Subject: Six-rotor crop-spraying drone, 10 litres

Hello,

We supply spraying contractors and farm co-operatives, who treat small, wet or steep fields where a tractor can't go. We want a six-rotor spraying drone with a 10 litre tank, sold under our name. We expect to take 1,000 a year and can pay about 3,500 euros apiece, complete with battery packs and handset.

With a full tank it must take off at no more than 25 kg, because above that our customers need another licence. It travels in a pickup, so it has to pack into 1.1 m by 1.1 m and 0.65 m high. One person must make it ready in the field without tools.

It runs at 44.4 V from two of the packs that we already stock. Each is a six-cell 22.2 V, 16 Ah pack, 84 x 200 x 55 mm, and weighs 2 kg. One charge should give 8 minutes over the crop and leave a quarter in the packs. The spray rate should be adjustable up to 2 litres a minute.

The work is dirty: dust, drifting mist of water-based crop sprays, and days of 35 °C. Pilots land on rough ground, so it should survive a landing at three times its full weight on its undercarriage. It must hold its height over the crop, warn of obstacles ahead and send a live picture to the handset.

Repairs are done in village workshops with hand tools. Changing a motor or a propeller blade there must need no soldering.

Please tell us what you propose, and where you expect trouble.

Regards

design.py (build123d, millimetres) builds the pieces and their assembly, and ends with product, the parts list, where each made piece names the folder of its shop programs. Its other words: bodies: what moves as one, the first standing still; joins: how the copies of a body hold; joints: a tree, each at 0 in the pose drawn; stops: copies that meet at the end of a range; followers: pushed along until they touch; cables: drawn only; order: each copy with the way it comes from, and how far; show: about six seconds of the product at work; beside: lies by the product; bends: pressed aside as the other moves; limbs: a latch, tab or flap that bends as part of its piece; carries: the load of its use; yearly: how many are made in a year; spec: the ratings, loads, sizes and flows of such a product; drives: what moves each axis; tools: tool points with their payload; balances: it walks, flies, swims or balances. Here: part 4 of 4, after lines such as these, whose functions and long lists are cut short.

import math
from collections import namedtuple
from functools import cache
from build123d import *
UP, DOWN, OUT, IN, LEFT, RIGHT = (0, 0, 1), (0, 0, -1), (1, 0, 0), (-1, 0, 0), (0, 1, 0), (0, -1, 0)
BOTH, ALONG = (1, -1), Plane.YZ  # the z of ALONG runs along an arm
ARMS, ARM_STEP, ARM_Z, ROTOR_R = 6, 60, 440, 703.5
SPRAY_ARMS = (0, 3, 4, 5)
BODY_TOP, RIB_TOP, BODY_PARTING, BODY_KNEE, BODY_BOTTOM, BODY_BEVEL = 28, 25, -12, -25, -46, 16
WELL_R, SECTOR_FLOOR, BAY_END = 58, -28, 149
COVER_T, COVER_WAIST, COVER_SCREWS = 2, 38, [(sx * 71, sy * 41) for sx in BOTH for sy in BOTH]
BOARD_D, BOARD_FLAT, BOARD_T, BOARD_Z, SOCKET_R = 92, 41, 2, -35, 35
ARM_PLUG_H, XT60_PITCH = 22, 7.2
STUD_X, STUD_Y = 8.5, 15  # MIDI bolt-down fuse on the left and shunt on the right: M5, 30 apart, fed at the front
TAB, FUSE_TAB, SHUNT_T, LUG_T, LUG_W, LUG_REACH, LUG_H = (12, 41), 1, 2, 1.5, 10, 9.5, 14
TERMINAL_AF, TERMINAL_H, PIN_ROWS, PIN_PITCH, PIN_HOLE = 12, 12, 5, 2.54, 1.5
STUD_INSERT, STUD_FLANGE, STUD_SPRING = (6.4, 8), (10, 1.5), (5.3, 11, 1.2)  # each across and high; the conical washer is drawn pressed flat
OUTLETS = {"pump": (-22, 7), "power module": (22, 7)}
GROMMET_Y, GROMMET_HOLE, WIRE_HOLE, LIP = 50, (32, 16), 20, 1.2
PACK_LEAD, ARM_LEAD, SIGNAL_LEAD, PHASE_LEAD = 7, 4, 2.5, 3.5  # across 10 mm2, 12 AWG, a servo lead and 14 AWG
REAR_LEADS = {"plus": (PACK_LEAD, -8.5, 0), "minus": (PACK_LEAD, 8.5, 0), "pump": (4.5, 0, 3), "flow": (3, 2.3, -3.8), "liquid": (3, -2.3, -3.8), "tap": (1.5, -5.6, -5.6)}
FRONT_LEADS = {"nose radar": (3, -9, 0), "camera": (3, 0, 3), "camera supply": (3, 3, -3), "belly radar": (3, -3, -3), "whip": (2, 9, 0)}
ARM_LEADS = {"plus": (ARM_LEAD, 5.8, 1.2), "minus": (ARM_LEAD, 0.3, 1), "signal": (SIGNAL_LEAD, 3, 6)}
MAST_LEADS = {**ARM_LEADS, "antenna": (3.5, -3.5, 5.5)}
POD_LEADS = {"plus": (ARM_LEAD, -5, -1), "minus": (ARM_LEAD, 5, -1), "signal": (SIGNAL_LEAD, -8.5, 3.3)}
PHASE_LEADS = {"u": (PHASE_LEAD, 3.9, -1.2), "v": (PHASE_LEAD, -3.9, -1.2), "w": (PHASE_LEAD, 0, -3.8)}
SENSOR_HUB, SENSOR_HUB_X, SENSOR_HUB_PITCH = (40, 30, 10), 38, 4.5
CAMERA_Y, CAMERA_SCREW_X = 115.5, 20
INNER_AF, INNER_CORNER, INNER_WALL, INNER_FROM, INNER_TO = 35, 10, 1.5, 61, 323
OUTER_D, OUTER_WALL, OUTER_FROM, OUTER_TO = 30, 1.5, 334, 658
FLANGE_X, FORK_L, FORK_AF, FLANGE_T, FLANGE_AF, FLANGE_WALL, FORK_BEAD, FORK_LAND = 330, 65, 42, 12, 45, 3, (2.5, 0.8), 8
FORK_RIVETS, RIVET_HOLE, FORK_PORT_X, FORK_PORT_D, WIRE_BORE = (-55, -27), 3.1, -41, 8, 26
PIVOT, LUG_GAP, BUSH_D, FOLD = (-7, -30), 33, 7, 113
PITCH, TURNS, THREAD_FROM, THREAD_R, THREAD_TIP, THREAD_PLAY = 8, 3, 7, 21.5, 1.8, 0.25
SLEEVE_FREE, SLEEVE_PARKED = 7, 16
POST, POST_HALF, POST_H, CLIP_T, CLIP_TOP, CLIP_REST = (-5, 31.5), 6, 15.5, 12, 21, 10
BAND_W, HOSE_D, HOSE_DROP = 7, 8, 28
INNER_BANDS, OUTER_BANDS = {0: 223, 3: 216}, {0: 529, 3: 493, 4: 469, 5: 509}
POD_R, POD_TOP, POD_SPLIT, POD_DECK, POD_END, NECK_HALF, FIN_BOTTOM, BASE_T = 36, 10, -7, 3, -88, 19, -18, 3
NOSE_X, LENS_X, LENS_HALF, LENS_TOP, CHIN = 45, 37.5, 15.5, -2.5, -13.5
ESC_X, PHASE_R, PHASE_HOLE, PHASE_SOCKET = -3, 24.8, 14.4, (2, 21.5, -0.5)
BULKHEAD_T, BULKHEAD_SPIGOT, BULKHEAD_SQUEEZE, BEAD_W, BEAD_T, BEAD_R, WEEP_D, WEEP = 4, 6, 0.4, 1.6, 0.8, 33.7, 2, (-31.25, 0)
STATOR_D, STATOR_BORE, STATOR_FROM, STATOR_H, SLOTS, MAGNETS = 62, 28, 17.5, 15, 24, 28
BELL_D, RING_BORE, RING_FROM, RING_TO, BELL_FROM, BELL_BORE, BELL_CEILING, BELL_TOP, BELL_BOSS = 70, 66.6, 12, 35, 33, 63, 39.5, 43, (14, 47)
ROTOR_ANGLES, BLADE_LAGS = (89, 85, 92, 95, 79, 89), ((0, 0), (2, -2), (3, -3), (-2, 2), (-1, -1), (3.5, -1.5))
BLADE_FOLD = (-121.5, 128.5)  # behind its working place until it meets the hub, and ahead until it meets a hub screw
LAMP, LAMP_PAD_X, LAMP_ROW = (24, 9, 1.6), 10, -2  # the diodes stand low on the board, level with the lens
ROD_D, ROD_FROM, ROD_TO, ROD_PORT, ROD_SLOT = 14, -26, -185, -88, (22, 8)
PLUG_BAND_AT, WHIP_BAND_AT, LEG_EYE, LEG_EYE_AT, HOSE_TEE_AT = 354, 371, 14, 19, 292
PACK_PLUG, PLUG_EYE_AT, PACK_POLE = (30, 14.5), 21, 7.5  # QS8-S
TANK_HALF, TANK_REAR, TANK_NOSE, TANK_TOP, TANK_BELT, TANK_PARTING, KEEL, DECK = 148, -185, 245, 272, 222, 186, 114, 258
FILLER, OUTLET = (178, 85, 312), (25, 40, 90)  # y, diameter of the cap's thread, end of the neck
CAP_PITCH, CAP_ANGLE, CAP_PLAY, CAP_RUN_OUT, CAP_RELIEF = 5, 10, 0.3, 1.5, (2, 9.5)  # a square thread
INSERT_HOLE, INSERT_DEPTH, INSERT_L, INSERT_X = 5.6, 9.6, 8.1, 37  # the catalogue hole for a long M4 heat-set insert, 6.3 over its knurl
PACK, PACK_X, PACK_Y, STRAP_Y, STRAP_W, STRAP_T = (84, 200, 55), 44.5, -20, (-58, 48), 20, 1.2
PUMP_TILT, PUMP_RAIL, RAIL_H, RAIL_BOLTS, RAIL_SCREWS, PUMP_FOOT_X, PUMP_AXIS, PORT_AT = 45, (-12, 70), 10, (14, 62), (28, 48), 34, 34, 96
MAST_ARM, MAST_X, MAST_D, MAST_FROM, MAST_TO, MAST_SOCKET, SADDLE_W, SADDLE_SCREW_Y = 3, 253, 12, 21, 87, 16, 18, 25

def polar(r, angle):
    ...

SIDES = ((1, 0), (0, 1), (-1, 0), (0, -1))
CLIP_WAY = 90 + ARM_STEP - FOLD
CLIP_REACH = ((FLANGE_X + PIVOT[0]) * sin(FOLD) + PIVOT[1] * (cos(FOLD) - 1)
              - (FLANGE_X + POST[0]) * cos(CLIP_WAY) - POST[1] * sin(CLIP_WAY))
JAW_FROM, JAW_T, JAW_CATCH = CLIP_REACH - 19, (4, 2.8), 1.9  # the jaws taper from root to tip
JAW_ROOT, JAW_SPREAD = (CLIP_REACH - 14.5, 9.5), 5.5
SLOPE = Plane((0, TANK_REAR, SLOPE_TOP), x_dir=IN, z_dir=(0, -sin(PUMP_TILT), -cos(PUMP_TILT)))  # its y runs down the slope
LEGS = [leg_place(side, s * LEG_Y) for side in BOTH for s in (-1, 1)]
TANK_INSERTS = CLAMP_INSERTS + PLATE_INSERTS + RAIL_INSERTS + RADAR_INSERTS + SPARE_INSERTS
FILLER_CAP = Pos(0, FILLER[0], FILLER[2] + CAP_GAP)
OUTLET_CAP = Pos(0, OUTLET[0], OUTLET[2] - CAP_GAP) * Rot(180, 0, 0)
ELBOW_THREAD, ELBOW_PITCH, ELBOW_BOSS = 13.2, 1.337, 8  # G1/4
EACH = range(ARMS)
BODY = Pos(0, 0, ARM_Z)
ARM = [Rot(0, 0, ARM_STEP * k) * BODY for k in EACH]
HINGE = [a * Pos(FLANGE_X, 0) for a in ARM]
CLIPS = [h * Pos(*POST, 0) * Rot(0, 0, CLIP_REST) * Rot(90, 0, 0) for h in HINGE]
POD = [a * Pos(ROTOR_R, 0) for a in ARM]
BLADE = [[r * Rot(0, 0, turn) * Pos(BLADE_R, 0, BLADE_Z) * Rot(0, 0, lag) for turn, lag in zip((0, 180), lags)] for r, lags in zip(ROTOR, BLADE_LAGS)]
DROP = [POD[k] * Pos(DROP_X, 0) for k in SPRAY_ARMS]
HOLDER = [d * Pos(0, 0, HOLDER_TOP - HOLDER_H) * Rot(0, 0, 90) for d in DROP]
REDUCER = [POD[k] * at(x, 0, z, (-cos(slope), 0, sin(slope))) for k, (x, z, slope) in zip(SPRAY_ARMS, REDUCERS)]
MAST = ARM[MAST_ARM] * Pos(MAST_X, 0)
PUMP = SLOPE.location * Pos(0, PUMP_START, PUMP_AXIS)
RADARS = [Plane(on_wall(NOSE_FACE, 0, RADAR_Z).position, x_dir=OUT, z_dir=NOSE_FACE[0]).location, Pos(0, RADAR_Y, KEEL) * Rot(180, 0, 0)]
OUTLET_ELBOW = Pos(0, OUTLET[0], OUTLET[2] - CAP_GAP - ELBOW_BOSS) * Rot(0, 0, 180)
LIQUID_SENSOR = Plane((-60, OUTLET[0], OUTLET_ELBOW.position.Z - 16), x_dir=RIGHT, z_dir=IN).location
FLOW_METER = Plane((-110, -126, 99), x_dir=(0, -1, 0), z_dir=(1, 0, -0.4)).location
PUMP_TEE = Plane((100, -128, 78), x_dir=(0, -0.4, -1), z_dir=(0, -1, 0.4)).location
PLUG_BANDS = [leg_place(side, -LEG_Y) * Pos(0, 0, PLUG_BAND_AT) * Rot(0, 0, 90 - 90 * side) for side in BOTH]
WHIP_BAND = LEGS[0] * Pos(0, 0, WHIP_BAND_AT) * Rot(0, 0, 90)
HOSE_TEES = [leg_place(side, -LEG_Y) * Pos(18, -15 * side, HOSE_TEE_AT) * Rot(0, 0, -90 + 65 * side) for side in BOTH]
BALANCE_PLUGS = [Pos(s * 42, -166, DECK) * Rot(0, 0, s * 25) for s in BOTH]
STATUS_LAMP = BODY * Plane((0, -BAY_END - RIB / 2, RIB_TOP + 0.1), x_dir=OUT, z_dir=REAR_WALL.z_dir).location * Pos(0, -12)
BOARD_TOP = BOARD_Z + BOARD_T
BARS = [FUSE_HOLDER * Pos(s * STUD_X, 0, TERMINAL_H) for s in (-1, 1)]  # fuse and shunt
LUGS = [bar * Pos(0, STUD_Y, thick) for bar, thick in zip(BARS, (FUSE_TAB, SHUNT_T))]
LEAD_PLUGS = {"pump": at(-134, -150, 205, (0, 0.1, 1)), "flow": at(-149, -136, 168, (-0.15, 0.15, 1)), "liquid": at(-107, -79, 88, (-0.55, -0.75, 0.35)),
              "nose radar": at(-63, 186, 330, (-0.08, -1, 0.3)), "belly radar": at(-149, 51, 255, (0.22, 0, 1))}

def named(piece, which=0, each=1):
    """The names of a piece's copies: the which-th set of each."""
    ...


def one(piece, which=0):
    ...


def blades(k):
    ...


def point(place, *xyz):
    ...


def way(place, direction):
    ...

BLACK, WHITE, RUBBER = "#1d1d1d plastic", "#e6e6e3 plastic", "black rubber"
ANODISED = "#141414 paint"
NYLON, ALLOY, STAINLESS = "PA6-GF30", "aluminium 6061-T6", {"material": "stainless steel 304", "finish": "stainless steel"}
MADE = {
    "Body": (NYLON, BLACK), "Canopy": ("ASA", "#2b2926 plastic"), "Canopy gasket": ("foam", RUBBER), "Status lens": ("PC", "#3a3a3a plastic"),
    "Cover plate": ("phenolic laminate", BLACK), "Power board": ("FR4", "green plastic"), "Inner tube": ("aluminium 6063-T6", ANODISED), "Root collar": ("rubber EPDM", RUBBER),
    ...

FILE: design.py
PATCHED = {  # screws that go into metal have a nylon patch on the thread against shaking loose
    "ISO7380 M3x6": ["Tower screw"], "ISO7380 M3x8": ["Cover screw"], "ISO7380 M3x10": ["Mount screw"], "ISO7380 M3x12": ["Canopy screw", "Base screw"], "ISO7380 M3x16": ["Pod clamp screw"],
    "ISO7380 M4x8": ["Retainer screw"], "ISO7380 M4x10": ["Radar screw", "Blade bolt"], "ISO7380 M4x12": ["Plate screw", "Rail screw"],
    "ISO4762 M3x10": ["Hub screw"], "ISO4762 M4x10": ["Socket screw"], "ISO4762 M4x12": ["Tank screw"], "ISO4026 M3x5": ["Key screw"]}
PLAIN = {  # bolts stand two threads or more out of their lock nuts
    "ISO7380 M3x20": ["Holder bolt", "Tee screw", "Saddle screw"], "ISO7380 M3x35": ["Leg bolt", "Tee bolt"], "ISO4762 M3x20": ["Clamp bolt"], "ISO4762 M3x50": ["Arm bolt"], "ISO4762 M4x50": ["Pivot bolt"],
    "ISO10511 M3": ["Arm nut", "Holder nut", "Leg nut", "Tee nut", "Clamp nut", "Saddle nut"], "ISO10511 M4": ["Pivot nut"],
    "TAPPING 2.9x9.5": ["Board screw", "Fuse holder screw", "Camera screw", "Pump screw"],
    "ISO7380 M5x12": ["Fuse screw"]}  # it clamps only metal, and a conical washer keeps its 4 kN as the joint warms and settles
STANDARD = {
    "INSERT M3x5": ["Canopy insert", "Cover insert"], "INSERT M4x6": ["Socket insert"], "BEARING 698": ["Bearing outer ring", "Bearing inner ring"], "ORING 35x2": ["Drag ring"],
    "RIVET 3x5": ["Fork rivet"]}  # blind rivets, set from outside
MOTOR, PUMP_UNIT = "frameless outrunner motor 6215, 180 rpm/V, 44.4 V 60 A", "diaphragm pump 5 L/min with brushless motor 44.4 V 60 W, controller and relief valve"
NOZZLE, HANDSET_UNIT = "anti-drip nozzle with bayonet cap, 100 mesh tip strainer and flat-fan tip 110-015", "radio handset 2.4 GHz with 5.5 inch screen"
UNITS = {  # name, material, finish, grams
    "Stator": (MOTOR, "electrical steel M270-35A", "steel", 105), "Winding": (MOTOR, "copper", "copper", 62), "Magnet ring": (MOTOR, "steel", "#0e0e0e paint", 98),
    "Speed controller": ("potted sensorless speed controller 44.4 V 80 A with over-current cut-out", "FR4", "#20402a plastic", 48), "Phase plug": ("MT60 three-pole plug 60 A", "PA6", "yellow plastic", 4),
    "Pod sealant": ("neutral-cure silicone sealant", "silicone", RUBBER, 0.4), "Arm pin": ("coiled spring pin ISO 8750 3 x 35", "stainless steel 304", "stainless steel", 1.2),
    "Outer tube": ("roll-wrapped twill carbon tube 30 x 27, cut to 324 and drilled", "carbon fibre", "#303032 plastic", 68),
    "Shim": ("shim ring 8 x 11 x 1.5", "stainless steel 304", "stainless steel", 0.5), "Retainer": ("thick washer DIN 7349 4.3 x 12 x 1.6", "stainless steel 304", "stainless steel", 1.2),
    "Bearing spring": ("wave washer 15.6 x 18.6 x 0.2, free height 2, 45 N/mm", "stainless spring steel 301", "stainless steel", 0.15),
    "Detent wire": ("straight spring wire 1.25 x 40", "stainless spring steel 301", "stainless steel", 0.4),
    "Blade washer": ("nylon friction washer 10.2 x 20 x 0.8", "PA6", BLACK, 0.2), "Clip pin": ("centre-grooved pin ISO 8742 4 x 40", "stainless steel 303", "stainless steel", 3.9),
    "Clip spring": ("wave washer 4.3 x 9 x 0.15, free height 1.4, 60 N/mm", "stainless spring steel 301", "stainless steel", 0.06),
    "Blade spring": ("wave washer 10.4 x 18 x 0.25, free height 1.6, 70 N/mm", "stainless spring steel 301", "stainless steel", 0.3),
    "Mount limiter": ("flanged compression limiter for M3, 3.6 long", "stainless steel 304", "stainless steel", 0.4),
    "Main fuse": ("MIDI bolt-down fuse 175 A 58 V", "PA6-GF30", BLACK, 6), "Shunt": ("bolt-down current shunt 0.1 milliohm 400 A with sense socket", "copper", "copper", 12),
    "Lug": ("right-angled tube lug 10 mm2 M5", "copper", "copper", 5), "Lead plug": ("keyed IP67 in-line plug and socket, 4 poles 5 A", "PA6", BLACK, 5),
    "Board terminal": ("tinned brass board terminal M5, 12 x 12 x 12, 25 pins, 250 A", "brass C360", "brass", 13), "Fuse nut": ("flanged, tapered, knurled heat-set insert M5 x 9.5 for a 6.4 hole", "brass C360", "brass", 1.6),
    "Fuse washer": ("conical washer DIN 6796 5.3 x 11 x 1.2, free height 1.55", "stainless spring steel 301", "stainless steel", 0.7),
    "Sensor hub": ("sensor hub 12 V 2 A, one inlet, four fused outlets and a data port", "ABS", BLACK, 14), "Plate washer": ("large washer ISO 7093 4.3 x 12 x 1, blackened", "stainless steel 304", "blackened steel", 0.8),
    "Breather": ("duckbill breather valve for a 5 mm hole", "rubber EPDM", RUBBER, 0.2),
    "Flight controller": ("flight controller 5 V with gyroscopes and barometer", "aluminium", ANODISED, 60), "Power module": ("power module 44.4 V to 5 V 3 A and 12 V 2 A, 40 W, with two voltage inputs and a shunt input", "aluminium", ANODISED, 50),
    "Receiver": ("radio and video receiver 2.4 GHz 12 V", "ABS", BLACK, 30), "Status lamp": ("status LED module 5 V", "PC", "white plastic", 8),
    "Camera": ("live-view camera with two lamps 12 V 8 W", "ABS", BLACK, 75), "Radar": ("24 GHz ranging radar 12 V 2 W, with slotted ears", "ABS", BLACK, 85),
    "Satellite antenna": ("satellite receiver with compass 5 V", "ABS", BLACK, 40), "Whip": ("2.4 GHz whip antenna on a stalk", "ABS", BLACK, 14),
    "Arm plug": ("XT60 plug and board socket", "PA6", "yellow plastic", 7), "Battery plug": ("QS8-S anti-spark plug and socket 180 A, 300 A peak", "PA6", "#4a3d20 plastic", 38),
    "Balance plug": ("JST-XH 7-way balance plug", "PA6", "white plastic", 1), "Plug strap": ("hook-and-loop strap 6 x 170", "fabric", "#111111 fabric", 1),
    "Battery": ("lithium polymer pack 6S 22.2 V 16 Ah 25C", "PVC", "#1f1c14 plastic", 2000), "Strap": ("battery strap 20 x 400 with buckle", "fabric", "#111111 fabric", 9),
    "Port plug": ("rubber blanking plug 8", "rubber", RUBBER, 0.6), "Port grommet": ("rubber grommet 8 x 4", "rubber", RUBBER, 0.5),
    "Tank insert": ("knurled heat-set insert M4 x 8.1 for a 5.6 hole", "stainless steel 304", "stainless steel", 1), "Plate spacer": ("nylon spacer 4.3 x 12 x 1.5", "PA6", BLACK, 0.2),
    "Filler basket": ("filler basket 60 mm, 30 mesh", "PP", WHITE, 8), "Outlet strainer": ("thimble suction strainer 20 mm, 80 mesh", "PP", WHITE, 3),
    "Pump": (PUMP_UNIT, "PA6-GF30", BLACK, 290), "Pump rotor": (PUMP_UNIT, "stainless steel 420", "stainless steel", 98),
    "Liquid sensor": ("in-line liquid sensor 5 V for 12 mm hose", "PP", BLACK, 18), "Flow meter": ("turbine flow meter 5 V, 0.3 to 6 L/min, for 12 mm hose", "PP", BLACK, 30),
    "Outlet elbow": ("push-in swivel elbow G1/4 to 12 mm with captive O-ring", "PBT-GF30", BLACK, 22), "Hose tee": ("push-in tee 8 mm", "PBT-GF30", BLACK, 12), "Reducer": ("push-in reducer 8 to 6 mm", "PBT-GF30", BLACK, 7),
    "Nozzle body": (NOZZLE, "PP", BLACK, 20), "Nozzle cap": (NOZZLE, "PP", "#2f5d4c plastic", 7), "Nozzle tip": (NOZZLE, "acetal (POM)", "#2f5d4c plastic", 2),
    "Handset": (HANDSET_UNIT, "ABS", "#181818 plastic", 500), "Handset screen": (HANDSET_UNIT, "glass", "#dfe8f5 plastic", 30), "Case": ("zipped handset case", "fabric", "#555553 fabric", 350)}


def thread(male, d, pitch, start, end):
    return {"male": male, "d": d, "pitch": pitch, "from": list(start), "to": list(end)}


pieces = {**{name: {"folder": name.lower().replace(" ", "_"), "material": material, "finish": finish} for name, (material, finish) in MADE.items()},
          **{name: {"bought": f"{size} {kind}", **STAINLESS} for kind, table in (("stainless with locking patch", PATCHED), ("stainless", PLAIN)) for size, names in table.items() for name in names},
          **{name: {"bought": size} for size, names in STANDARD.items() for name in names},
          **{name: dict(zip(("bought", "material", "finish", "grams"), row)) for name, row in UNITS.items()}}
pieces["Tank insert"]["threads"] = [thread(False, 4, 0.7, (0, 0, 0), (0, 0, -INSERT_L))]
pieces["Fuse nut"]["threads"] = [thread(False, 5, 0.8, (0, 0, STUD_FLANGE[1]), (0, 0, -STUD_INSERT[1]))]
pieces["Board terminal"]["threads"] = [thread(False, 5, 0.8, (0, 0, TERMINAL_H), (0, 0, 1))]
pieces["Fork rivet"]["set"] = pieces["Clip spring"]["flexible"] = pieces["Blade spring"]["flexible"] = pieces["Bearing spring"]["flexible"] = pieces["Detent wire"]["flexible"] = True
pieces["Outlet elbow"]["threads"] = [thread(True, ELBOW_THREAD, ELBOW_PITCH, (0, 0, 0), (0, 0, 7))]
pieces["Outlet cap"]["threads"] = [thread(False, ELBOW_THREAD, ELBOW_PITCH, (0, 0, ELBOW_BOSS), (0, 0, 0))]

ARM_GROMMETS = ["Mast grommet-1" if k == MAST_ARM else one("Arm grommet", k - (k > MAST_ARM)) for k in EACH]
GROMMETS = ["Grommet-1", "Front grommet-1", *ARM_GROMMETS]
bodies, joints, limbs, followers, drives, stops, order = {"frame": ["Body-1"]}, [], [], [], [], [], []
joins = [["Status lens-1", "Body-1", "glue"], ["Mast-1", "Mast saddle-1", "glue"], ["Mast dish-1", "Mast-1", "glue"], ["Handset-1", "Case-1", "rests"],
         # the electronics sit on double-sided foam tape, and peel off for changing
         ["Status lamp-1", "Body-1", "glue"], ["Flight controller-1", "Cover plate-1", "glue"], ["Sensor hub-1", "Cover plate-1", "glue"], ["Power module-1", "Body-1", "glue"],
         ["Receiver-1", "Body-1", "glue"], ["Satellite antenna-1", "Mast dish-1", "glue"],
         # knurled inserts, melted in with a hot tip
         *[[n, "Body-1", "press"] for n in named("Canopy insert", 0, ARMS) + named("Cover insert", 0, 4) + named("Socket insert", 0, 16)],
         *[[n, "Tank-1", "press"] for n in named("Tank insert", 0, len(TANK_INSERTS))], *[[n, "Fuse holder-1", "press"] for n in named("Fuse nut", 0, 2)],
         *[[n, "Power board-1", "solder"] for n in named("Arm plug", 0, ARMS) + named("Board terminal", 0, 2)],
         *[[one("Tank clamp", n), one("Leg", n), "clamp"] for n in range(4)], ["Filler basket-1", "Tank-1", "rests"],
         # the straps are buckled
         *[[one("Strap", n), other, "tie"] for n in range(4) for other in (one("Battery", n // 2), "Battery plate-1")],
         *[[one("Plug strap", n), one("Battery plug", n), "tie"] for n in range(2)],
         # rubber that is stretched on or squeezed in, here and on the arms
         *[[one("Inner band", n), one("Inner tube", k), "press"] for n, k in enumerate(INNER_BANDS)], *[[one("Foot", n), one("Skid", n // 2), "press"] for n in range(4)],
         *[[n, one("Fork", k), "press"] for n, k in zip(named("Port plug", 0, ARMS - 1) + ["Port grommet-1"], [*[k for k in EACH if k != MAST_ARM], MAST_ARM])],
         *[[other, one("Plug band", n), "press"] for n in range(2) for other in (one("Battery plug", n), one("Leg", 2 * n))], ["Whip band-1", "Leg-1", "press"], ["Whip-1", "Whip band-1", "press"],
         *[[n, "Body-1", "press"] for n in GROMMETS], ["Filler seal-1", "Filler cap-1", "press"], ["Outlet seal-1", "Outlet cap-1", "press"], ["Breather-1", "Filler cap-1", "press"]]


def put(names, direction=UP, travel=40, place=Pos(0, 0, 0), **more):
    return {"put": [names] if isinstance(names, str) else list(names), "from": way(place, direction), "travel": travel, **more}


def laid(names, how):
    return {"put": list(names), "in_place": how}


def folded_blades(k):
    """Both blades laid back along the arm."""
    return {f"blade {k + 1}a": 180 - ROTOR_ANGLES[k] - BLADE_LAGS[k][0], f"blade {k + 1}b": -ROTOR_ANGLES[k] - BLADE_LAGS[k][1]}

for k in EACH:
    n, arm, rotor, a, pod = k + 1, f"outer arm {k + 1}", f"rotor {k + 1}", ARM[k], POD[k]
    tube_in, tube_out, housing, base, tower, bell, shaft = (one(p, k) for p in ("Inner tube", "Outer tube", "Pod housing", "Pod base", "Bearing tower", "Bell", "Shaft"))
    outers, inners, washers = named("Bearing outer ring", k, 2), named("Bearing inner ring", k, 2), named("Blade washer", k, 4)
    s = SPRAY_ARMS.index(k) if k in SPRAY_ARMS else None
    drop = [] if s is None else [*[one(p, s) for p in ("Outer band", "Drop mount", "Drop rod", "Nozzle holder", "Holder bolt", "Holder nut", "Nozzle body", "Nozzle cap", "Nozzle tip", "Reducer")], *named("Mount limiter", s, 2), *named("Mount screw", s, 2)]
    bodies[arm] = [tube_out, housing, base, tower, *[one(p, k) for p in ("Plug", "Arm pin", "Bulkhead", "Key screw", "Pod lens", "Pod sealant", "Lamp board", "Speed controller", "Phase plug", "Phase grommet",
                                                                    "Stator", "Winding", "Bearing spring")],
                   *named("Pod clamp screw", k, 4), *named("Base screw", k, 2), *named("Tower screw", k, 4), *outers, *drop]
    bodies[f"sleeve {n}"], bodies[f"clip {n}"] = [one("Lock sleeve", k), one("Drag ring", k)], [one(p, k) for p in ("Arm clip", "Clip jaw", "Detent wire")]
    bodies[rotor] = [bell, shaft, *[one(p, k) for p in ("Magnet ring", "Shim", "Bearing spacer", "Retainer", "Retainer screw", "Hub", "Hub plate")], *named("Hub screw", k, 4), *inners, *washers,
                     *[name for p in ("Blade bolt", "Blade bush", "Blade spring") for name in named(p, k, 2)]]
    joins += [[one("Plug", k), tube_out, "glue"], [one("Detent wire", k), one("Arm clip", k), "glue"], [one("Root collar", k), tube_in, "press"], [one("Clip pin", k), one("Fork", k), "press"], [one("Clip jaw", k), one("Arm clip", k), "glue"],
              *[[rivet, tube_in, "stake"] for rivet in named("Fork rivet", k, 8)], [one("Drag ring", k), one("Lock sleeve", k), "press"],
              [one("Pod lens", k), housing, "glue"], [one("Lamp board", k), base, "glue"], [one("Speed controller", k), base, "glue"], [one("Phase plug", k), one("Speed controller", k), "press"],
              [one("Arm pin", k), one("Plug", k), "press"], [one("Bulkhead", k), tube_out, "press"], [one("Pod sealant", k), base, "glue"],
              [one("Phase grommet", k), housing, "press"], *[[bush_copy, one("Hub", k), "press"] for bush_copy in named("Blade bush", k, 2)],
              # stator and magnet ring are bonded with an epoxy for 150 C
              [one("Stator", k), tower, "glue"], [one("Magnet ring", k), bell, "glue"], [shaft, bell, "press"], [outers[0], tower, "press"], *[[i, shaft, "press"] for i in inners]]
    if s is not None:
        joins += [[one("Outer band", s), tube_out, "press"], [one("Drop rod", s), one("Drop mount", s), "press"],
                  [one("Nozzle holder", s), one("Drop rod", s), "clamp"], [one("Nozzle holder", s), one("Nozzle body", s), "clamp"]]

    last, free = (k - 1) % ARMS, lambda j: {f"sleeve {j + 1}": 360 * SLEEVE_FREE} if j else {}
    joints += [{"name": f"fold {n}", "type": "hinge", "on": "frame", "moves": arm, "at": point(HINGE[k], *PIVOT, 0), "axis": list(DOWN), "range": [0, FOLD],
                "after": {**free(k), **free(last), **folded_blades(k), **folded_blades(last), f"clip {last + 1}": CLIP_WAY - CLIP_REST, f"fold {last + 1}": 75}, "holds_by": [one("Lock sleeve", k), one("Fork", k)] if k else "hand"},
               {"name": f"sleeve {n}", "type": "screw", "on": arm, "moves": f"sleeve {n}", "at": point(HINGE[k], 0, 0, 0), "axis": way(a, OUT), "pitch": PITCH, "comes_out": True,
                "range": [0, 360 * SLEEVE_FREE] if k else [-360 * SLEEVE_PARKED, 0]},
               {"name": f"clip {n}", "type": "hinge", "on": "frame", "moves": f"clip {n}", "at": point(HINGE[k], *POST, 0), "axis": list(UP), "range": [0, CLIP_WAY - CLIP_REST],
                "holds_by": [one("Clip spring", k), one("Arm clip", k)]},
               {"name": rotor, "type": "hinge", "on": arm, "moves": rotor, "at": point(pod, 0, 0, BELL_TOP), "axis": list(UP if k % 2 else DOWN)}]
    stops += [{"joint": f"fold {n}", "at": 0, "between": [one("Plug", k), one("Fork", k)]}, {"joint": f"fold {n}", "at": FOLD, "between": [tube_out, one("Clip jaw", last)]},
              *[{"joint": f"clip {n}", "at": end, "between": [one("Arm clip", k), one("Fork", k)]} for end in (0, CLIP_WAY - CLIP_REST)]]
    for side, sign in zip("ab", BOTH):  # the neighbour's tube spreads the jaws on its way in
        low, high = sorted(sign * y for y in (JAW_ROOT[1], OUTER_D))
        limbs.append({"name": f"jaw {n}{side}", "of": one("Clip jaw", k), "box": [[JAW_FROM + 2.1, low, -CLIP_T], [CLIP_REACH + OUTER_D, high, CLIP_T]],
                      "at": point(CLIPS[k], JAW_ROOT[0], sign * JAW_ROOT[1], 0), "axis": way(CLIPS[k], (0, 0, sign)), "range": [0, JAW_SPREAD]})
        followers.append({"joint": f"jaw {n}{side}", "between": [f"jaw {n}{side}", one("Outer tube", n % ARMS)], "toward": -1})
    for j, (side, name) in enumerate(zip("ab", blades(k))):
        bodies[f"blade {n}{side}"] = [name]
        joints.append({"name": f"blade {n}{side}", "type": "hinge", "on": rotor, "moves": f"blade {n}{side}", "at": point(BLADE[k][j], 0, 0, 0), "axis": list(UP),
                       "range": sorted(v * (1 if k % 2 else -1) - BLADE_LAGS[k][j] for v in BLADE_FOLD), "holds_by": [washers[2 * j + 1], name]})
        ahead = named("Hub screw", k, 4)[2 * j if k % 2 else 2 * j - 1]
        stops += [{"joint": f"blade {n}{side}", "at": v * (1 if k % 2 else -1) - BLADE_LAGS[k][j], "between": [name, other]} for v, other in zip(BLADE_FOLD, (one("Hub", k), ahead))]
    # 0.053 N m an ampere: 30 A lasting, 60 A peak. Loaded, it hovers at 4,450 rpm on 1.15 N m; 6,500 rpm take 2.6 N m and lift 98 N
    drives.append({"joint": rotor, "by": [one("Stator", k), one("Magnet ring", k)], "rated": 1.6, "peak": 3.2, "speed": 39000, "brake": False})

    order += [
        {"group": f"bell {n}", "steps": [{"put": [bell]}, put(one("Magnet ring", k), DOWN, 30), put(shaft, UP, 50), put(one("Shim", k), DOWN, 40)]},
        {"group": f"motor {n}", "steps": [{"put": [tower]}, put([outers[0], inners[0]], DOWN, 10), put(one("Bearing spacer", k), UP, 30), put(one("Bearing spring", k), UP, 10),
                                          put([outers[1], inners[1]], UP, 10), put([one("Stator", k), one("Winding", k)], UP, 30),
                                          put(f"@bell {n}", UP, 45), put(one("Retainer", k), DOWN, 10), put(one("Retainer screw", k), DOWN, 15)]},
        # the motor's plug drops through the deck's open hole ahead of it; the slit grommet is then laid round the leads and pressed up into that hole
        {"group": f"pod {n}", "steps": [{"put": [housing]}, put(f"@motor {n}", UP, 20), put(named("Tower screw", k, 4), DOWN, 30), put(one("Phase grommet", k), DOWN, 20), put(one("Pod lens", k), OUT, 15, a)]},
        {"group": f"sleeve {n}", "steps": [{"put": [one("Lock sleeve", k)]}, put(one("Drag ring", k), IN, 55, a)]},
        {"group": f"hub {n}", "steps": [{"put": [one("Hub", k)]}, put(named("Blade bush", k, 2), DOWN, 25)]},
        {"group": f"clip {n}", "steps": [{"put": [one("Arm clip", k)]}, put(one("Detent wire", k), UP, 45)]},
        {"group": arm, "steps": [{"put": [tube_out]}, put(one("Plug", k), IN, 65, a), put(one("Arm pin", k), RIGHT, 40, a), put(one("Pivot bush", k), UP, 35)]},
        {"group": f"inner arm {n}", "steps": [{"put": [tube_in]}, put(one("Fork", k), OUT, 60, a),
                                              *[put(named("Fork rivet", k, 8)[i::4], (0, u, v), 12, a) for i, (u, v) in enumerate(SIDES)],
                                              *[put(one("Inner band", i), IN, 180, a) for i, j in enumerate(INNER_BANDS) if j == k], put(one("Root collar", k), IN, 130, a),
                                              put(one("Clip spring", k), UP, 10), put(f"@clip {n}", OUT, 25, CLIPS[k]), put(one("Clip pin", k), UP, 45), put(one("Clip jaw", k), DOWN, 15, CLIPS[k])]}]

order += [{"put": ["Body-1"]}, put(named("Canopy insert", 0, ARMS) + named("Cover insert", 0, 4), UP, 15), put(named("Socket insert", 0, 16), DOWN, 30),
          {"group": "fuse holder", "steps": [{"put": ["Fuse holder-1"]}, put(named("Fuse nut", 0, 2), UP, 30)]},
          {"group": "board", "steps": [{"put": ["Power board-1"]}, put(named("Arm plug", 0, ARMS) + named("Board terminal", 0, 2), UP, 10), put("@fuse holder", UP, 25), put(named("Fuse holder screw", 0, 2), DOWN, 10)]},
          put("@board", UP, 70), put(named("Board screw", 0, 4), UP, 70),
          *[put(names, UP, 70) for names in (["Main fuse-1", "Shunt-1"], named("Lug", 0, 2), named("Fuse washer", 0, 4), named("Fuse screw", 0, 4))]]
for k in EACH:
    order += [put(f"@inner arm {k + 1}", OUT, 120, ARM[k]), put(named("Arm bolt", k, 3), UP, 60), put(named("Arm nut", k, 3), DOWN, 30),
              put(f"@outer arm {k + 1}", (1, -1, 0), 60, ARM[k]), put(one("Pivot bolt", k), UP, 60), put(one("Pivot nut", k), DOWN, 15),
              put(f"@sleeve {k + 1}", OUT, 340, ARM[k], lead=PITCH, at=point(HINGE[k], 0, 0, 0)),
              *[put(one("Outer band", s), OUT, 210, ARM[k]) for s, j in enumerate(SPRAY_ARMS) if j == k],
              # the controller's leads are drawn down the arm, plugs first, over the cross pin, beside the arm's bolts and through the open hole into the well; the slit bulkhead follows on them
              put(one("Bulkhead", k), OUT, 10, ARM[k]), put(f"@pod {k + 1}", UP, 40), put(one("Key screw", k), UP, 10),
              # the base is held 50 below the pod, and the plug that hangs from the motor is greased and pushed home
              {"group": f"base {k + 1}", "steps": [{"put": [one("Pod base", k)]}, put(one("Speed controller", k), UP, 20), put(one("Lamp board", k), OUT, 20, ARM[k]), put(one("Phase plug", k), IN, 10, ARM[k]),
                                                   laid([one("Pod sealant", k)], "poured")]},
              put(f"@base {k + 1}", DOWN, 30), put(named("Pod clamp screw", k, 4), UP, 25), put(named("Base screw", k, 2), DOWN, 20)]
order += [put("Mast saddle-1", UP, 25), put("Mast strap-1", DOWN, 25), put(named("Saddle screw", 0, 2), UP, 20), put(named("Saddle nut", 0, 2), DOWN, 30), put("Mast-1", UP, 20), put("Mast dish-1", UP, 15), put("Satellite antenna-1", UP, 10),
          # each slit grommet goes in once its leads are laid
          *[put(name, IN, 15, a) for name, a in zip(ARM_GROMMETS, ARM)], put(named("Port plug", 0, ARMS - 1) + ["Port grommet-1"], UP, 10),
          put("Cover plate-1"), put(named("Cover screw", 0, 4)), put(["Flight controller-1", "Sensor hub-1", "Power module-1", "Receiver-1"]), put("Status lamp-1"),
          put("Status lens-1", RIGHT, 10), put("Camera-1", DOWN), put(named("Camera screw", 0, 2), DOWN)]
for n, leg in enumerate(LEGS):
    order += [put(one("Leg socket", n), DOWN, 40), put(named("Socket screw", n, 4), DOWN, 12), put(one("Leg", n), DOWN, 45, leg), put(one("Leg bolt", n), RIGHT, 35, leg), put(one("Leg nut", n), LEFT, 10, leg)]
order += [{"group": "whip", "steps": [{"put": ["Whip band-1"]}, put("Whip-1", UP, 12, LEGS[0])]}, put("@whip", DOWN, 380, LEGS[0]),
          *[step for n, leg in enumerate(LEGS[::2]) for step in (put(one("Plug band", n), DOWN, 360, leg), put(one("Battery plug", n), DOWN, 40, leg))], put(GROMMETS[:2], DOWN, 15),
          {"group": "outlet", "steps": [{"put": ["Outlet cap-1"]}, put("Outlet seal-1", UP, 20), put("Outlet elbow-1", DOWN, 12)]},
          {"group": "filler", "steps": [{"put": ["Filler cap-1"]}, put("Filler seal-1", DOWN, 30), put("Breather-1", UP, 15)]},
          {"group": "pump", "steps": [{"put": ["Pump-1", "Pump rotor-1"]}, put(named("Pump rail", 0, 2), DOWN, 15, PUMP), put(named("Pump screw", 0, 4), UP, 15, PUMP)]},
          {"group": "tank", "steps": [{"put": ["Tank-1"]}, *[put(one("Tank insert", n), UP, 16, p) for n, p in enumerate(TANK_INSERTS)],
                                      put("Filler basket-1", UP, 65), put("Outlet strainer-1", DOWN, 50),
                                      put("@outlet", DOWN, 20, lead=CAP_PITCH, at=point(OUTLET_CAP, 0, 0, 0)), put("@filler", UP, 25, lead=CAP_PITCH, at=point(FILLER_CAP, 0, 0, 0)),
                                      put(named("Plate spacer", 0, 3)), put("Battery plate-1"), put(named("Plate washer", 0, 3)), put(named("Plate screw", 0, 3)),
                                      put("@pump", UP, 30, PUMP), put(named("Rail screw", 0, 4), UP, 20, PUMP),
                                      *[step for n, r in enumerate(RADARS) for step in (put(one("Radar", n), UP, 10, r), put(named("Radar screw", n, 2), UP, 25, r))]]},
          put("@tank", DOWN, 330)]
for n, leg in enumerate(LEGS):
    order += [put(one("Tank clamp", n), DOWN, 250, leg), put(one("Tank screw", n), DOWN, 20, leg), put(named("Clamp bolt", n, 2), RIGHT, 20, leg), put(named("Clamp nut", n, 2), LEFT, 10, leg)]
for n, leg in enumerate(LEGS):
    order += [put(one("Tee half", 2 * n), OUT, 20, leg), *([put(one("Skid", n // 2), IN, 20, leg)] if n % 2 == 0 else []), put(one("Tee half", 2 * n + 1), IN, 20, leg),
              put([*named("Tee screw", n, 2), *named("Tee bolt", n, 2)], OUT, 35, leg), put(named("Tee nut", n, 4), IN, 10, leg)]
order += [put(["Foot-1", "Foot-3"], LEFT, 70), put(["Foot-2", "Foot-4"], RIGHT, 70)]
for s, holder in enumerate(HOLDER):
    order += [put(one("Drop mount", s), DOWN, 10), put(named("Mount limiter", s, 2), DOWN, 10), put(named("Mount screw", s, 2), DOWN, 15), put(one("Drop rod", s), DOWN, 50), put(one("Nozzle holder", s), DOWN, 20),
              put([one(p, s) for p in ("Nozzle body", "Nozzle cap", "Nozzle tip")], DOWN, 20), put(one("Holder bolt", s), RIGHT, 20, holder), put(one("Holder nut", s), LEFT, 10, holder)]
order += [put([*named("Reducer", 0, 4), "Hose tee-1", "Liquid sensor-1", "Flow meter-1"], DOWN, 30), put(["Hose tee-2", "Hose tee-3"], RIGHT, 130),
          put(["Lead plug-1", "Lead plug-2"], RIGHT, 150), put("Lead plug-3", DOWN, 60), put(["Lead plug-4", "Lead plug-5"], IN, 200),
          {"put": named("Battery", 0, 2), "path": [[0, 0, 8], [0, -260, 0]]}, laid(named("Strap", 0, 4) + named("Plug strap", 0, 2), "tied"), put(named("Balance plug", 0, 2), UP, 5),
          put("Canopy gasket-1"), put("Canopy-1"), put(named("Canopy screw", 0, ARMS), UP, 20)]
for k in EACH:
    washers = named("Blade washer", k, 4)
    order += [put(names, UP, 25) for names in (f"@hub {k + 1}", named("Hub screw", k, 4), washers[::2], blades(k), washers[1::2], named("Blade spring", k, 2), one("Hub plate", k), named("Blade bolt", k, 2))]
order += [put("Case-1"), put(["Handset-1", "Handset screen-1"])]

bodies["pump rotor"], bodies["filler cap"] = ["Pump rotor-1"], ["Filler cap-1", "Filler seal-1", "Breather-1"]
joints += [{"name": "pump", "type": "hinge", "on": "frame", "moves": "pump rotor", "at": point(PUMP, 0, 20, 0), "axis": way(PUMP, LEFT)},
           {"name": "filler cap", "type": "screw", "on": "frame", "moves": "filler cap", "at": point(FILLER_CAP, 0, 0, 0), "axis": list(UP), "pitch": CAP_PITCH, "range": [0, 1440], "comes_out": True}]
drives.append({"joint": "pump", "by": ["Pump-1", "Pump rotor-1"], "rated": 0.15, "peak": 0.3, "speed": 21000, "brake": False})


def route(place, *points, body="frame"):
    """Points (x, y, z) or (x, y, z, direction) of a cable's way, in that place's coordinates."""
    return [[body, point(place, *p[:3]), *[way(place, d) for d in p[3:]]] for p in points]


def cable(d, finish, *routes):
    return {"d": d, "finish": finish, "through": [p for r in routes for p in r]}


def slack(phase):
    """Two loose coils in the inner tube give 53 mm, of which a folding arm draws out 42 to 51."""
    start, lead, climb, r = 148, 20, 16.5, 10.8
    coils = [(start + lead + climb * n, *polar(r, a), (climb * 2 / math.pi, *polar(r, a + 90))) for n in range(8) for a in [phase + 45 + 90 * n]]
    return [(start, *polar(9.5, phase), OUT), *coils, (start + 2 * lead + 7 * climb, *polar(9, phase), OUT)]


def through_wall(k, lead):
    """Through an arm's grommet, outward."""
    _, y, z = MAST_LEADS[lead]
    return route(ARM[k], (WELL_R - 4, y, z, OUT), (INNER_FROM + 1, y, z, OUT))


def along_arm(k, lead, phase, end):
    """From the well, along one side of the inner tube's bolts, through the hinge, over the cross pin and through the bulkhead, to the speed controller."""
    _, y, z = POD_LEADS[lead]
    inner = route(ARM[k], (90, *polar(9, phase), OUT), *slack(phase), (FLANGE_X - 10, *polar(8, phase + 45), (1, *polar(0.5, phase + 135))))
    outer = [*[(FLANGE_X + x, *polar(7.5, phase + 90), OUT) for x in (8, 30)], *[(x, y, z, OUT) for x in (OUTER_TO - 30, OUTER_TO + BULKHEAD_T)]]
    return [*through_wall(k, lead), *inner, *route(ARM[k], *outer, body=f"outer arm {k + 1}"), *route(POD[k], end, body=f"outer arm {k + 1}")]


def phase_lead(n):
    """Down through the deck's grommet, and half round the pod to its plug."""
    r, (_, u, v), (x, y, z) = 23 + PHASE_LEAD * n, [*PHASE_LEADS.values()][n], PHASE_SOCKET
    pole, low = polar(2.9, (120, 240, 0)[n]), (252, 234, 245)[n]
    return [(u, v - PHASE_R, STATOR_FROM - 3, DOWN), (u, v - PHASE_R, POD_TOP - POD_DECK, DOWN), (*polar(r, low), -4, (*polar(1, low - 90), 0)),
            *[(*polar(r, a), 4.8, (*polar(1, a - 90), 0)) for a in (192, 176, 160)], (x - 10, y + pole[0], z + pole[1], OUT)]


def hub_socket(n, end):
    """The n-th socket in the sensor hub's front or rear end, counted outward."""
    return SENSOR_HUB_X + SENSOR_HUB_PITCH * (n - 1.5), end * (SENSOR_HUB[0] / 2 - 2.5), RIB_TOP + COVER_T + SENSOR_HUB[2] / 2, (0, -end, 0)


FLOOR, RED, LEAD, HOSE = Location(), "#7a2a26 rubber", RUBBER, "#e9e4cf plastic"
PLUG_TOP, ESC_TOP, MODULE_Z = BOARD_TOP + ARM_PLUG_H, POD_SPLIT + 4, RIB_TOP + 8

# Rails
#   44.4 V, 85 A in a loaded hover: two 6S 25C packs, put in series by a link between their QS8-S plugs, which are the only isolator
#     two 10 mm2 leads end in keyed lugs, with a wall between them, on the 175 A main fuse and the 0.1 milliohm shunt; all copper of the power board lies behind the fuse
#     plugs and leads bear 180 A lasting, the six motors' rating and 1.6 times the hover's thrust, and 300 A for seconds; full throttle takes 282 A
#     the power module reads the shunt, the whole voltage and, by a tap on the link behind a 10 kilohm resistor, the voltage between the packs
#     by these the flight controller counts the charge, holds the sum to 175 A after 10 s and lands when the weaker pack comes to 3.5 V a cell
#     each speed controller cuts out above 60 A; the packs are bare cells, charged off the aircraft through their balance plugs
#   the power module, on a 3 A fuse of the power board, makes two rails; each speed controller makes 12 V for its own lamp board
#     12 V, 2 A: one lead to the sensor hub, and from its four fused outlets one each to camera (8 W), receiver (5 W) and both radars (2 W each), 1.4 A in all
#     5 V, 3 A: one lead to the flight controller, which passes it on to flow meter, liquid sensor, satellite antenna and status lamp
#   every lead enters the well through a grommet that closes round it, and the boards are varnished
# Motors and sensors (there are no brakes or encoders; the handset arms and stops the motors through receiver and flight controller)
#   rotors 1 to 6: speed controller 80 A in the pod, three 14 AWG phase leads on an MT60; two 12 AWG wires from an XT60 of the board, one signal lead from the flight controller
#   pump: its own controller, 44.4 V from a 5 A fuse of the board, speed signal from the flight controller in the same sheath as far as the well
#   flow meter, liquid sensor, satellite antenna, status lamp: one lead each to the flight controller; shunt and link: one lead each to the power module
#   the radars' data run in their supply leads to the sensor hub; the camera's video and the whip antenna: one lead each to the receiver
#   sensor hub and receiver: one data lead each to the flight controller
cables = []
for k in EACH:
    arm, end = f"outer arm {k + 1}", 1 if k in (0, 1, 2) else -1
    for s, lead, colour in zip(BOTH, ("plus", "minus"), (RED, LEAD)):
        _, y, z = ARM_LEADS[lead]
        cables.append(cable(ARM_LEAD, colour, route(ARM[k], (SOCKET_R, s * XT60_PITCH / 2, PLUG_TOP, UP), (SOCKET_R + 12, y - 0.8, z, (1, 0.2, 0))), along_arm(k, lead, s * 20, (-23, -s * 7, ESC_TOP + 2, OUT))))
    # the signal lead goes down into the well beside the cover plate
    x = (12, 7, -7, -12, -7, 7)[k]
    descent = [(14, 44, 30, (0.3, 0.5, -1)), (20, 42, 17, (1, -0.8, -1)), (34, 20, 10)] if k % 3 == 0 else [(11.5, 42, 30, (0.5, 0.3, -1)), (18, 40, 16, (0.4, 0, -1))]
    flip = lambda p: (p[0] * math.copysign(1, x), p[1] * end, p[2], *[flip(d) for d in p[3:]])
    cables.append(cable(SIGNAL_LEAD, LEAD, route(BODY, (x, end * 24.5, MODULE_Z + 3, (0, end, 0)), *map(flip, descent)), along_arm(k, "signal", 55, (-22, -11.5, ESC_TOP + 1.3, OUT))))
    cables += [cable(PHASE_LEAD, LEAD, route(POD[k], *phase_lead(n), body=arm)) for n in range(3)]
    cables += [cable(1.2, colour, route(POD[k], (21, s * 3.5, ESC_TOP - 1, OUT), (LENS_X - 6.5, s * LAMP_PAD_X, POD_SPLIT + 4.2, OUT), (LENS_X - 3.2, s * LAMP_PAD_X, POD_SPLIT + 4.2, OUT), body=arm)) for s, colour in zip(BOTH, (RED, LEAD))]


def through_floor(lead):
    """Up through the rear or the front grommet."""
    _, x, y = (REAR_LEADS | FRONT_LEADS)[lead]
    y += GROMMET_Y if lead in FRONT_LEADS else -GROMMET_Y
    return (x, y, BODY_BOTTOM - 4, UP), (x, y, BOARD_TOP + 8, UP)


def plugged(lead, before, after):
    """A lead from the tank, in two lengths that meet in a plug."""
    d = (REAR_LEADS | FRONT_LEADS)[lead][0]
    return [cable(d, LEAD, before, route(LEAD_PLUGS[lead], (0, 0, -18, UP))), cable(d, LEAD, route(LEAD_PLUGS[lead], (0, 0, 18, UP)), after)]


PACK_PLUGS = [place * Pos(0, -PLUG_EYE_AT) for place in PLUG_BANDS]
# the link, from the right pack's plus to the left pack's minus
cables.append(cable(PACK_LEAD, LEAD, route(PACK_PLUGS[0], (-PACK_POLE, 0, 15, UP)), route(FLOOR, *[(s * x, y, z, IN) for s in BOTH for x, y, z in ((84, -106, 380), (30, -100, 376))[::s]]),
                    route(PACK_PLUGS[1], (-PACK_POLE, 0, 15, DOWN))))
# the tap, from the link's middle to the power module
cables.append(cable(REAR_LEADS["tap"][0], LEAD, route(FLOOR, (REAR_LEADS["tap"][1], PACK_LEAD / 2 - 100, 376, LEFT)),
                    route(BODY, *through_floor("tap"), (-7, -58, 28, UP), (-9, -78, MODULE_Z, RIGHT), (-9, -96.5, MODULE_Z - 1, RIGHT))))
for s, plug, lug, lead, colour in zip(BOTH, PACK_PLUGS, LUGS[::-1], ("minus", "plus"), (LEAD, RED)):
    x, spring, r = REAR_LEADS[lead][1], BOARD_TOP + TERMINAL_H + SHUNT_T + LUG_H, 22
    cables.append(cable(PACK_LEAD, colour, route(plug, (PACK_POLE, 0, 15, UP)), route(FLOOR, (s * 88, -94 - 2 * s, 382, (-s, 0.3, -0.2)), (s * 32, -58, 364, (-s, 0.3, 0))),
                        route(BODY, through_floor(lead)[0], (x, -GROMMET_Y, spring, UP), (x, r - GROMMET_Y, spring + r, LEFT), (x, STUD_Y + LUG_REACH - r, spring + r, LEFT)),
                        route(lug, (0, LUG_REACH, LUG_H, DOWN))))
    for n, pole in enumerate((RED, LEAD)):
        cables.append(cable(PACK_LEAD, pole, route(FLOOR, (s * (PACK_X + PACK[0] / 2), -104, 277 + 15 * n, (s, -0.4, -0.4 * n)), (s * (117 + 6 * n), -110 - 8 * n, 279 + 7 * n, (s, 0.2, 0.3))),
                            route(plug, (s * PACK_POLE * (2 * n - 1), 0, -31, UP))))
    cables.append(cable(3, LEAD, route(FLOOR, (s * 18, PACK_Y - PACK[1] / 2, 286, RIGHT), (s * 28, -142, 272)), route(BALANCE_PLUGS[s < 0], (0, 5.5, 2.8, RIGHT))))


def up_left_leg(out, back):
    """Leads climb inboard of the left rear leg and cross under the body."""
    return [(-152 + out, -122 - back, 250, (0.2, 0.1, 1)), (-100 + out, -116 - back, 335, (0.5, 0.2, 1)), (-62 + out, -96 - back, 360, (1, 0.6, 0)), (-20 + out, -70 - back, 362, (1, 1, 0.3))]


cables += [
    *plugged("pump", [*route(PUMP, (23, 8, -9.5, (1, 0, -0.1))), *route(FLOOR, (-85, -199, 152, (-1, 0.3, 0.4)))],
             [*route(FLOOR, *up_left_leg(6, 8)[:-1], (-24, -78, 354, (1, 0.9, 0)), (-6, -52, 360, (0.5, 0.6, 1))), *route(BODY, *through_floor("pump"), (0, -41, -4, (0, 0.8, 1)), (-11, -16, 6, (-0.7, 1, 0)), (*OUTLETS["pump"], BOARD_TOP + 11, DOWN))]),
    cable(SIGNAL_LEAD, LEAD, route(BODY, (OUTLETS["pump"][0], OUTLETS["pump"][1] + 3, BOARD_TOP + 11, UP), (-19, 22, 6, (0.4, 1, 0.8)), (-7, 43, 22, (0.3, 0, 1)), (-4, 33, MODULE_Z - 1, RIGHT), (-4, 24.5, MODULE_Z - 1, RIGHT))),
    *plugged("flow", [*route(FLOW_METER, (9, 0, 0, OUT)), *route(FLOOR, (-130, -152, 112))],
             [*route(FLOOR, *up_left_leg(0, 0)), *route(BODY, *through_floor("flow"), (4, -52, 20, UP), (3, -24.5, MODULE_Z + 3, LEFT))]),
    *plugged("liquid", [*route(LIQUID_SENSOR, (9, 0, 0, OUT)), *route(FLOOR, (-78, -35, 74))],
             [*route(FLOOR, (-134, -112, 122), (-148, -122, 170, UP), *up_left_leg(2, 3.5)), *route(BODY, *through_floor("liquid"), (-1, -54, 20, UP), (-1, -24.5, MODULE_Z + 3, LEFT))]),
    cable(3.5, LEAD, route(BODY, (*OUTLETS["power module"], BOARD_TOP + 11, UP), (21, -14, 16, (-0.2, -1, 0.3)), (9, -52, 23, (-0.4, -1, 0.6)), (4, -76, MODULE_Z, RIGHT), (4, -96.5, MODULE_Z - 1, RIGHT))),
    cable(2, LEAD, route(BARS[1], (0, 0, 6, UP)), route(BODY, (15, -16, 3, (0.3, -1, 0.5)), (15, -52, 21, (-0.1, -1, 0.9)), (9, -76, MODULE_Z, RIGHT), (9, -96.5, MODULE_Z - 1, RIGHT))),
    cable(3, LEAD, route(BODY, (-5, -96.5, MODULE_Z - 1, LEFT), (-5, -55, MODULE_Z + 8, LEFT), (-4, -24.5, MODULE_Z - 1, LEFT))),
    # the 12 V lead to the sensor hub, its data lead, and the receiver's and the camera's supply
    cable(3, RED, route(BODY, (-0.5, -96.5, MODULE_Z - 1, LEFT), (2, -74, MODULE_Z + 6, (0.4, 1, 0.2)), (30, -48, MODULE_Z + 4, (0.7, 1, -0.3)), hub_socket(2, -1))),
    cable(3, LEAD, route(BODY, (12, -24.5, MODULE_Z - 1, RIGHT), (21.5, -34, MODULE_Z - 1, OUT), (31, -24.5, MODULE_Z - 1, LEFT), hub_socket(0, -1))),
    cable(3, RED, route(BODY, (10.3, 98.5, MODULE_Z - 1, RIGHT), (32, 66, MODULE_Z - 1, (1, -1, 0)), hub_socket(3, 1))),
    cable(3, RED, route(BODY, (5, CAMERA_Y + 8, BODY_BOTTOM - 23, RIGHT), (5, 78, BODY_BOTTOM - 29, RIGHT), *through_floor("camera supply"), (4, 46, 24, UP), (18, 43, MODULE_Z + 8, (1, -0.4, 0)), hub_socket(0, 1))),
    cable(2, LEAD, route(STATUS_LAMP, (-12, 0, 3.5, IN)), route(BODY, (-21, -153, 23, UP), (-22, -138, 34, LEFT), (-23, -90, 33, LEFT), (-24, -48, 34, LEFT), (-11, -24.5, MODULE_Z - 1, LEFT))),
    cable(3, LEAD, route(BODY, (0, 98.5, MODULE_Z - 1, RIGHT), (0, 55, MODULE_Z + 12, RIGHT), (0, 24.5, MODULE_Z + 2, RIGHT))),
    cable(3, LEAD, route(BODY, (0, CAMERA_Y + 8, BODY_BOTTOM - 23, RIGHT), (0, 80, BODY_BOTTOM - 25, RIGHT), *through_floor("camera"), (0, 54, 14, UP), (-4, 76, MODULE_Z, LEFT), (-6, 98.5, MODULE_Z - 1, LEFT))),
    cable(2, LEAD, route(WHIP_BAND, (0, -LEG_EYE_AT, 12, UP)), route(BODY, (112, -56, -50, (-1, 0.3, -0.3)), (70, -10, -54, (-0.6, 1, 0)), (24, 44, -62, (-1, 0.5, 0)), *through_floor("whip"),
                                                                   (6, 53, 14, UP), (6, 76, MODULE_Z, LEFT), (6, 98.5, MODULE_Z - 1, LEFT))),
    *plugged("nose radar", [*route(RADARS[0], (-20, -25.2, 9, RIGHT)), *route(FLOOR, (-58, 228, 312))],
             [*route(FLOOR, (-60, 135, 344), (-22, 80, 362)), *route(BODY, *through_floor("nose radar"), (-7, 52, 20, (0.2, 0.1, 1)), (18, 55, MODULE_Z + 7, (1, -0.2, 0)), hub_socket(2, 1))]),
    *plugged("belly radar", [*route(RADARS[1], (-30, 14, 9, IN)), *route(FLOOR, (-120, 60, 135), (-157, 52, 200, UP))],
             [*route(FLOOR, (-133, 50, 305), (-50, 48, 358)), *route(BODY, *through_floor("belly radar"), (-2, 48, 22, UP), (18, 49, MODULE_Z + 8, (1, -0.3, 0)), hub_socket(1, 1))]),
    cable(3.5, LEAD, route(MAST, (14, -26, MAST_TO + 10.8, DOWN), (23, -16, 66), (FLANGE_X + FORK_PORT_X - MAST_X, 0, 34, DOWN)),
          route(ARM[MAST_ARM], (FLANGE_X + FORK_PORT_X, 0, 15, DOWN), (FLANGE_X + FORK_PORT_X - 15, 0, 0, IN), (175, 0, 0, IN), (150, -6, 8, IN), (80, -6, 8, IN), *[(x, *MAST_LEADS["antenna"][1:], IN) for x in (INNER_FROM + 4, WELL_R - 4)]),
          route(BODY, (-36, 24, 10), (-26, 48, 19, (0.6, 0.6, 1)), (-15, 43, 34, (0.5, -1, 0.5)), (-11, 24.5, MODULE_Z + 2, RIGHT)))]

# Spray circuit: filler basket, tank, outlet strainer, liquid sensor, flow meter, pump, three tees, and under each spraying arm a reducer and the nozzle's anti-drip valve and strainer
#   the four 015 tips pass 1.4 L/min at 1.1 bar, a tank in 7 minutes, and 2.4 L/min at 3 bar; the pump's full 5 L/min takes 03 tips in the same caps
cables += [
    cable(12, HOSE, route(OUTLET_ELBOW, (15, 0, -16, OUT)), route(LIQUID_SENSOR, (0, 0, -13, UP))),
    cable(12, HOSE, route(LIQUID_SENSOR, (0, 0, 13, UP), (0, 0, 24, UP)), route(FLOOR, (-138, 3, 107, (-0.3, -1, 1)), (-175, -77, 140, (-0.1, -1, -0.2))), route(FLOW_METER, (0, 0, -24, UP), (0, 0, -13, UP))),
    cable(12, HOSE, route(FLOW_METER, (0, 0, 13, UP), (0, 0, 24, UP)), route(PUMP, (38, PORT_AT, 9, IN), (27, PORT_AT, 9, IN))),
    cable(HOSE_D, HOSE, route(PUMP, (-27, PORT_AT, 9, IN), (-38, PORT_AT, 9, IN)), route(PUMP_TEE, (0, -25, 0, LEFT), (0, -13, 0, LEFT))),
    cable(HOSE_D, HOSE, route(PUMP_TEE, (0, 0, -12, DOWN), (0, 0, -24, DOWN)), route(FLOOR, (131, -62, 83, (1, 0.1, 0.8)), (177, -92, 195, (0.1, -0.1, 1))), route(HOSE_TEES[0], (0, 0, -24, UP), (0, 0, -12, UP))),
    cable(HOSE_D, HOSE, route(PUMP_TEE, (0, 0, 12, UP), (0, 0, 24, UP)), route(SLOPE.location, (-50, 6, 15, OUT), (40, 6, 15, OUT)),
          route(FLOOR, (-105, -178, 127, (-1, 0.35, -0.05)), (-168, -128, 150, (-0.3, 0.6, 1)), (-173, -99, 215, (0.2, 0.1, 1))), route(HOSE_TEES[1], (0, 0, -24, UP), (0, 0, -12, UP)))]
HOSE_PAST_HINGE = {0: (0, 33), 3: (0, 38), 4: (-8, 44), 5: (16, 31)}  # beside and under the arm
for k, reducer, drop in zip(SPRAY_ARMS, REDUCER, DROP):
    arm, s, eye = f"outer arm {k + 1}", 1 if k in (0, 5) else -1, OUTER_BANDS[k]
    tee = HOSE_TEES[s < 0]
    if k in INNER_BANDS:
        feed = [*route(tee, (0, 0, 12, UP), (0, 0, 24, UP)), *route(FLOOR, (s * 153, -62, 352, (0, 1, 0.4)), (s * 168, -12, 385, (s * 0.6, 0.6, 1))),
                *route(ARM[k], (INNER_BANDS[k] - 6, 0, -HOSE_DROP, OUT), (INNER_BANDS[k] + 6, 0, -HOSE_DROP, OUT))]
    else:
        feed = [*route(tee, (0, -13, 0, RIGHT), (0, -25, 0, RIGHT)), *route(FLOOR, (s * 130, -143, 313, (-0.4 * s, -0.1, 1)), (s * 113, -139, 373, (0, -0.5, 1))), *route(ARM[k], (235, 0, -38, OUT))]
    side, sag = HOSE_PAST_HINGE[k]
    cables += [cable(HOSE_D, HOSE, feed, route(HINGE[k], (PIVOT[0] - 25, side, -sag)),
                     route(ARM[k], (FLANGE_X + 50, side / 2, -sag - 2), (eye - 6, 0, -HOSE_DROP, OUT), (eye + 6, 0, -HOSE_DROP, OUT), (ROTOR_R + POD_END - 27, 0, -23, OUT), body=arm),
                     route(reducer, (0, 0, 19, DOWN), (0, 0, 7, DOWN), body=arm)),
               cable(6, HOSE, route(reducer, (0, 0, -6, DOWN), (0, 0, -18, DOWN), body=arm),
                     route(drop, (-6.5, 0, ROD_PORT, (0.55, 0, -1)), (0, 0, ROD_PORT - 26, DOWN), (0, 0, ROD_TO - 9, DOWN), body=arm))]


def every(joint, value, arms=EACH):
    return {f"{joint} {k + 1}": value for k in arms}


FOLDED_BLADES = {name: angle for k in EACH for name, angle in folded_blades(k).items()}
product = {
    "name": "Agricultural spraying hexacopter, 10 litres",
    "yearly": 1000,
    "pieces": pieces, "bodies": bodies, "joins": joins, "joints": joints, "limbs": limbs, "followers": followers, "stops": stops,
    "bends": [[one("Detent wire", k), one("Fork", k)] for k in EACH], "drives": drives, "cables": cables, "order": order,
    "tools": [{"on": "Tank-1", "at": [0, 0, TANK_PARTING], "payload_kg": 10}],
    "carries": [{"on": ["Tank-1"], "newtons": 100}],
    "balances": True,
    "beside": ["Case-1", "Handset-1", "Handset screen-1"],
    "show": [{"move": {**every("sleeve", 360 * SLEEVE_FREE, EACH[1:]), **every("clip", CLIP_WAY - CLIP_REST), **FOLDED_BLADES}, "seconds": 0.8},
             {"move": every("fold", FOLD), "seconds": 1.2},
             {"move": every("fold", 0), "seconds": 1.2},
             {"move": {**every("sleeve", 0), "sleeve 1": -360 * SLEEVE_PARKED, **dict.fromkeys(FOLDED_BLADES, 0)}, "seconds": 0.8},
             {"move": {**every("rotor", 1440), "pump": 1440}, "seconds": 2.5, "steady": True}],
    "spec": {"grams": 15900, "volts": 44.4,
             "loads": [{"on": "Hub-2", "newtons": 100, "way": list(UP)}],  # a rotor's full thrust
             # the way through the tank; from the elbow on, hoses and bought units carry the liquid
             "flows": [{"of": "water", "bar": 0.02, "in": [0, FILLER[0], TANK_TOP], "out": point(OUTLET_ELBOW, 12, 0, -16), "bore": 7}]},
}
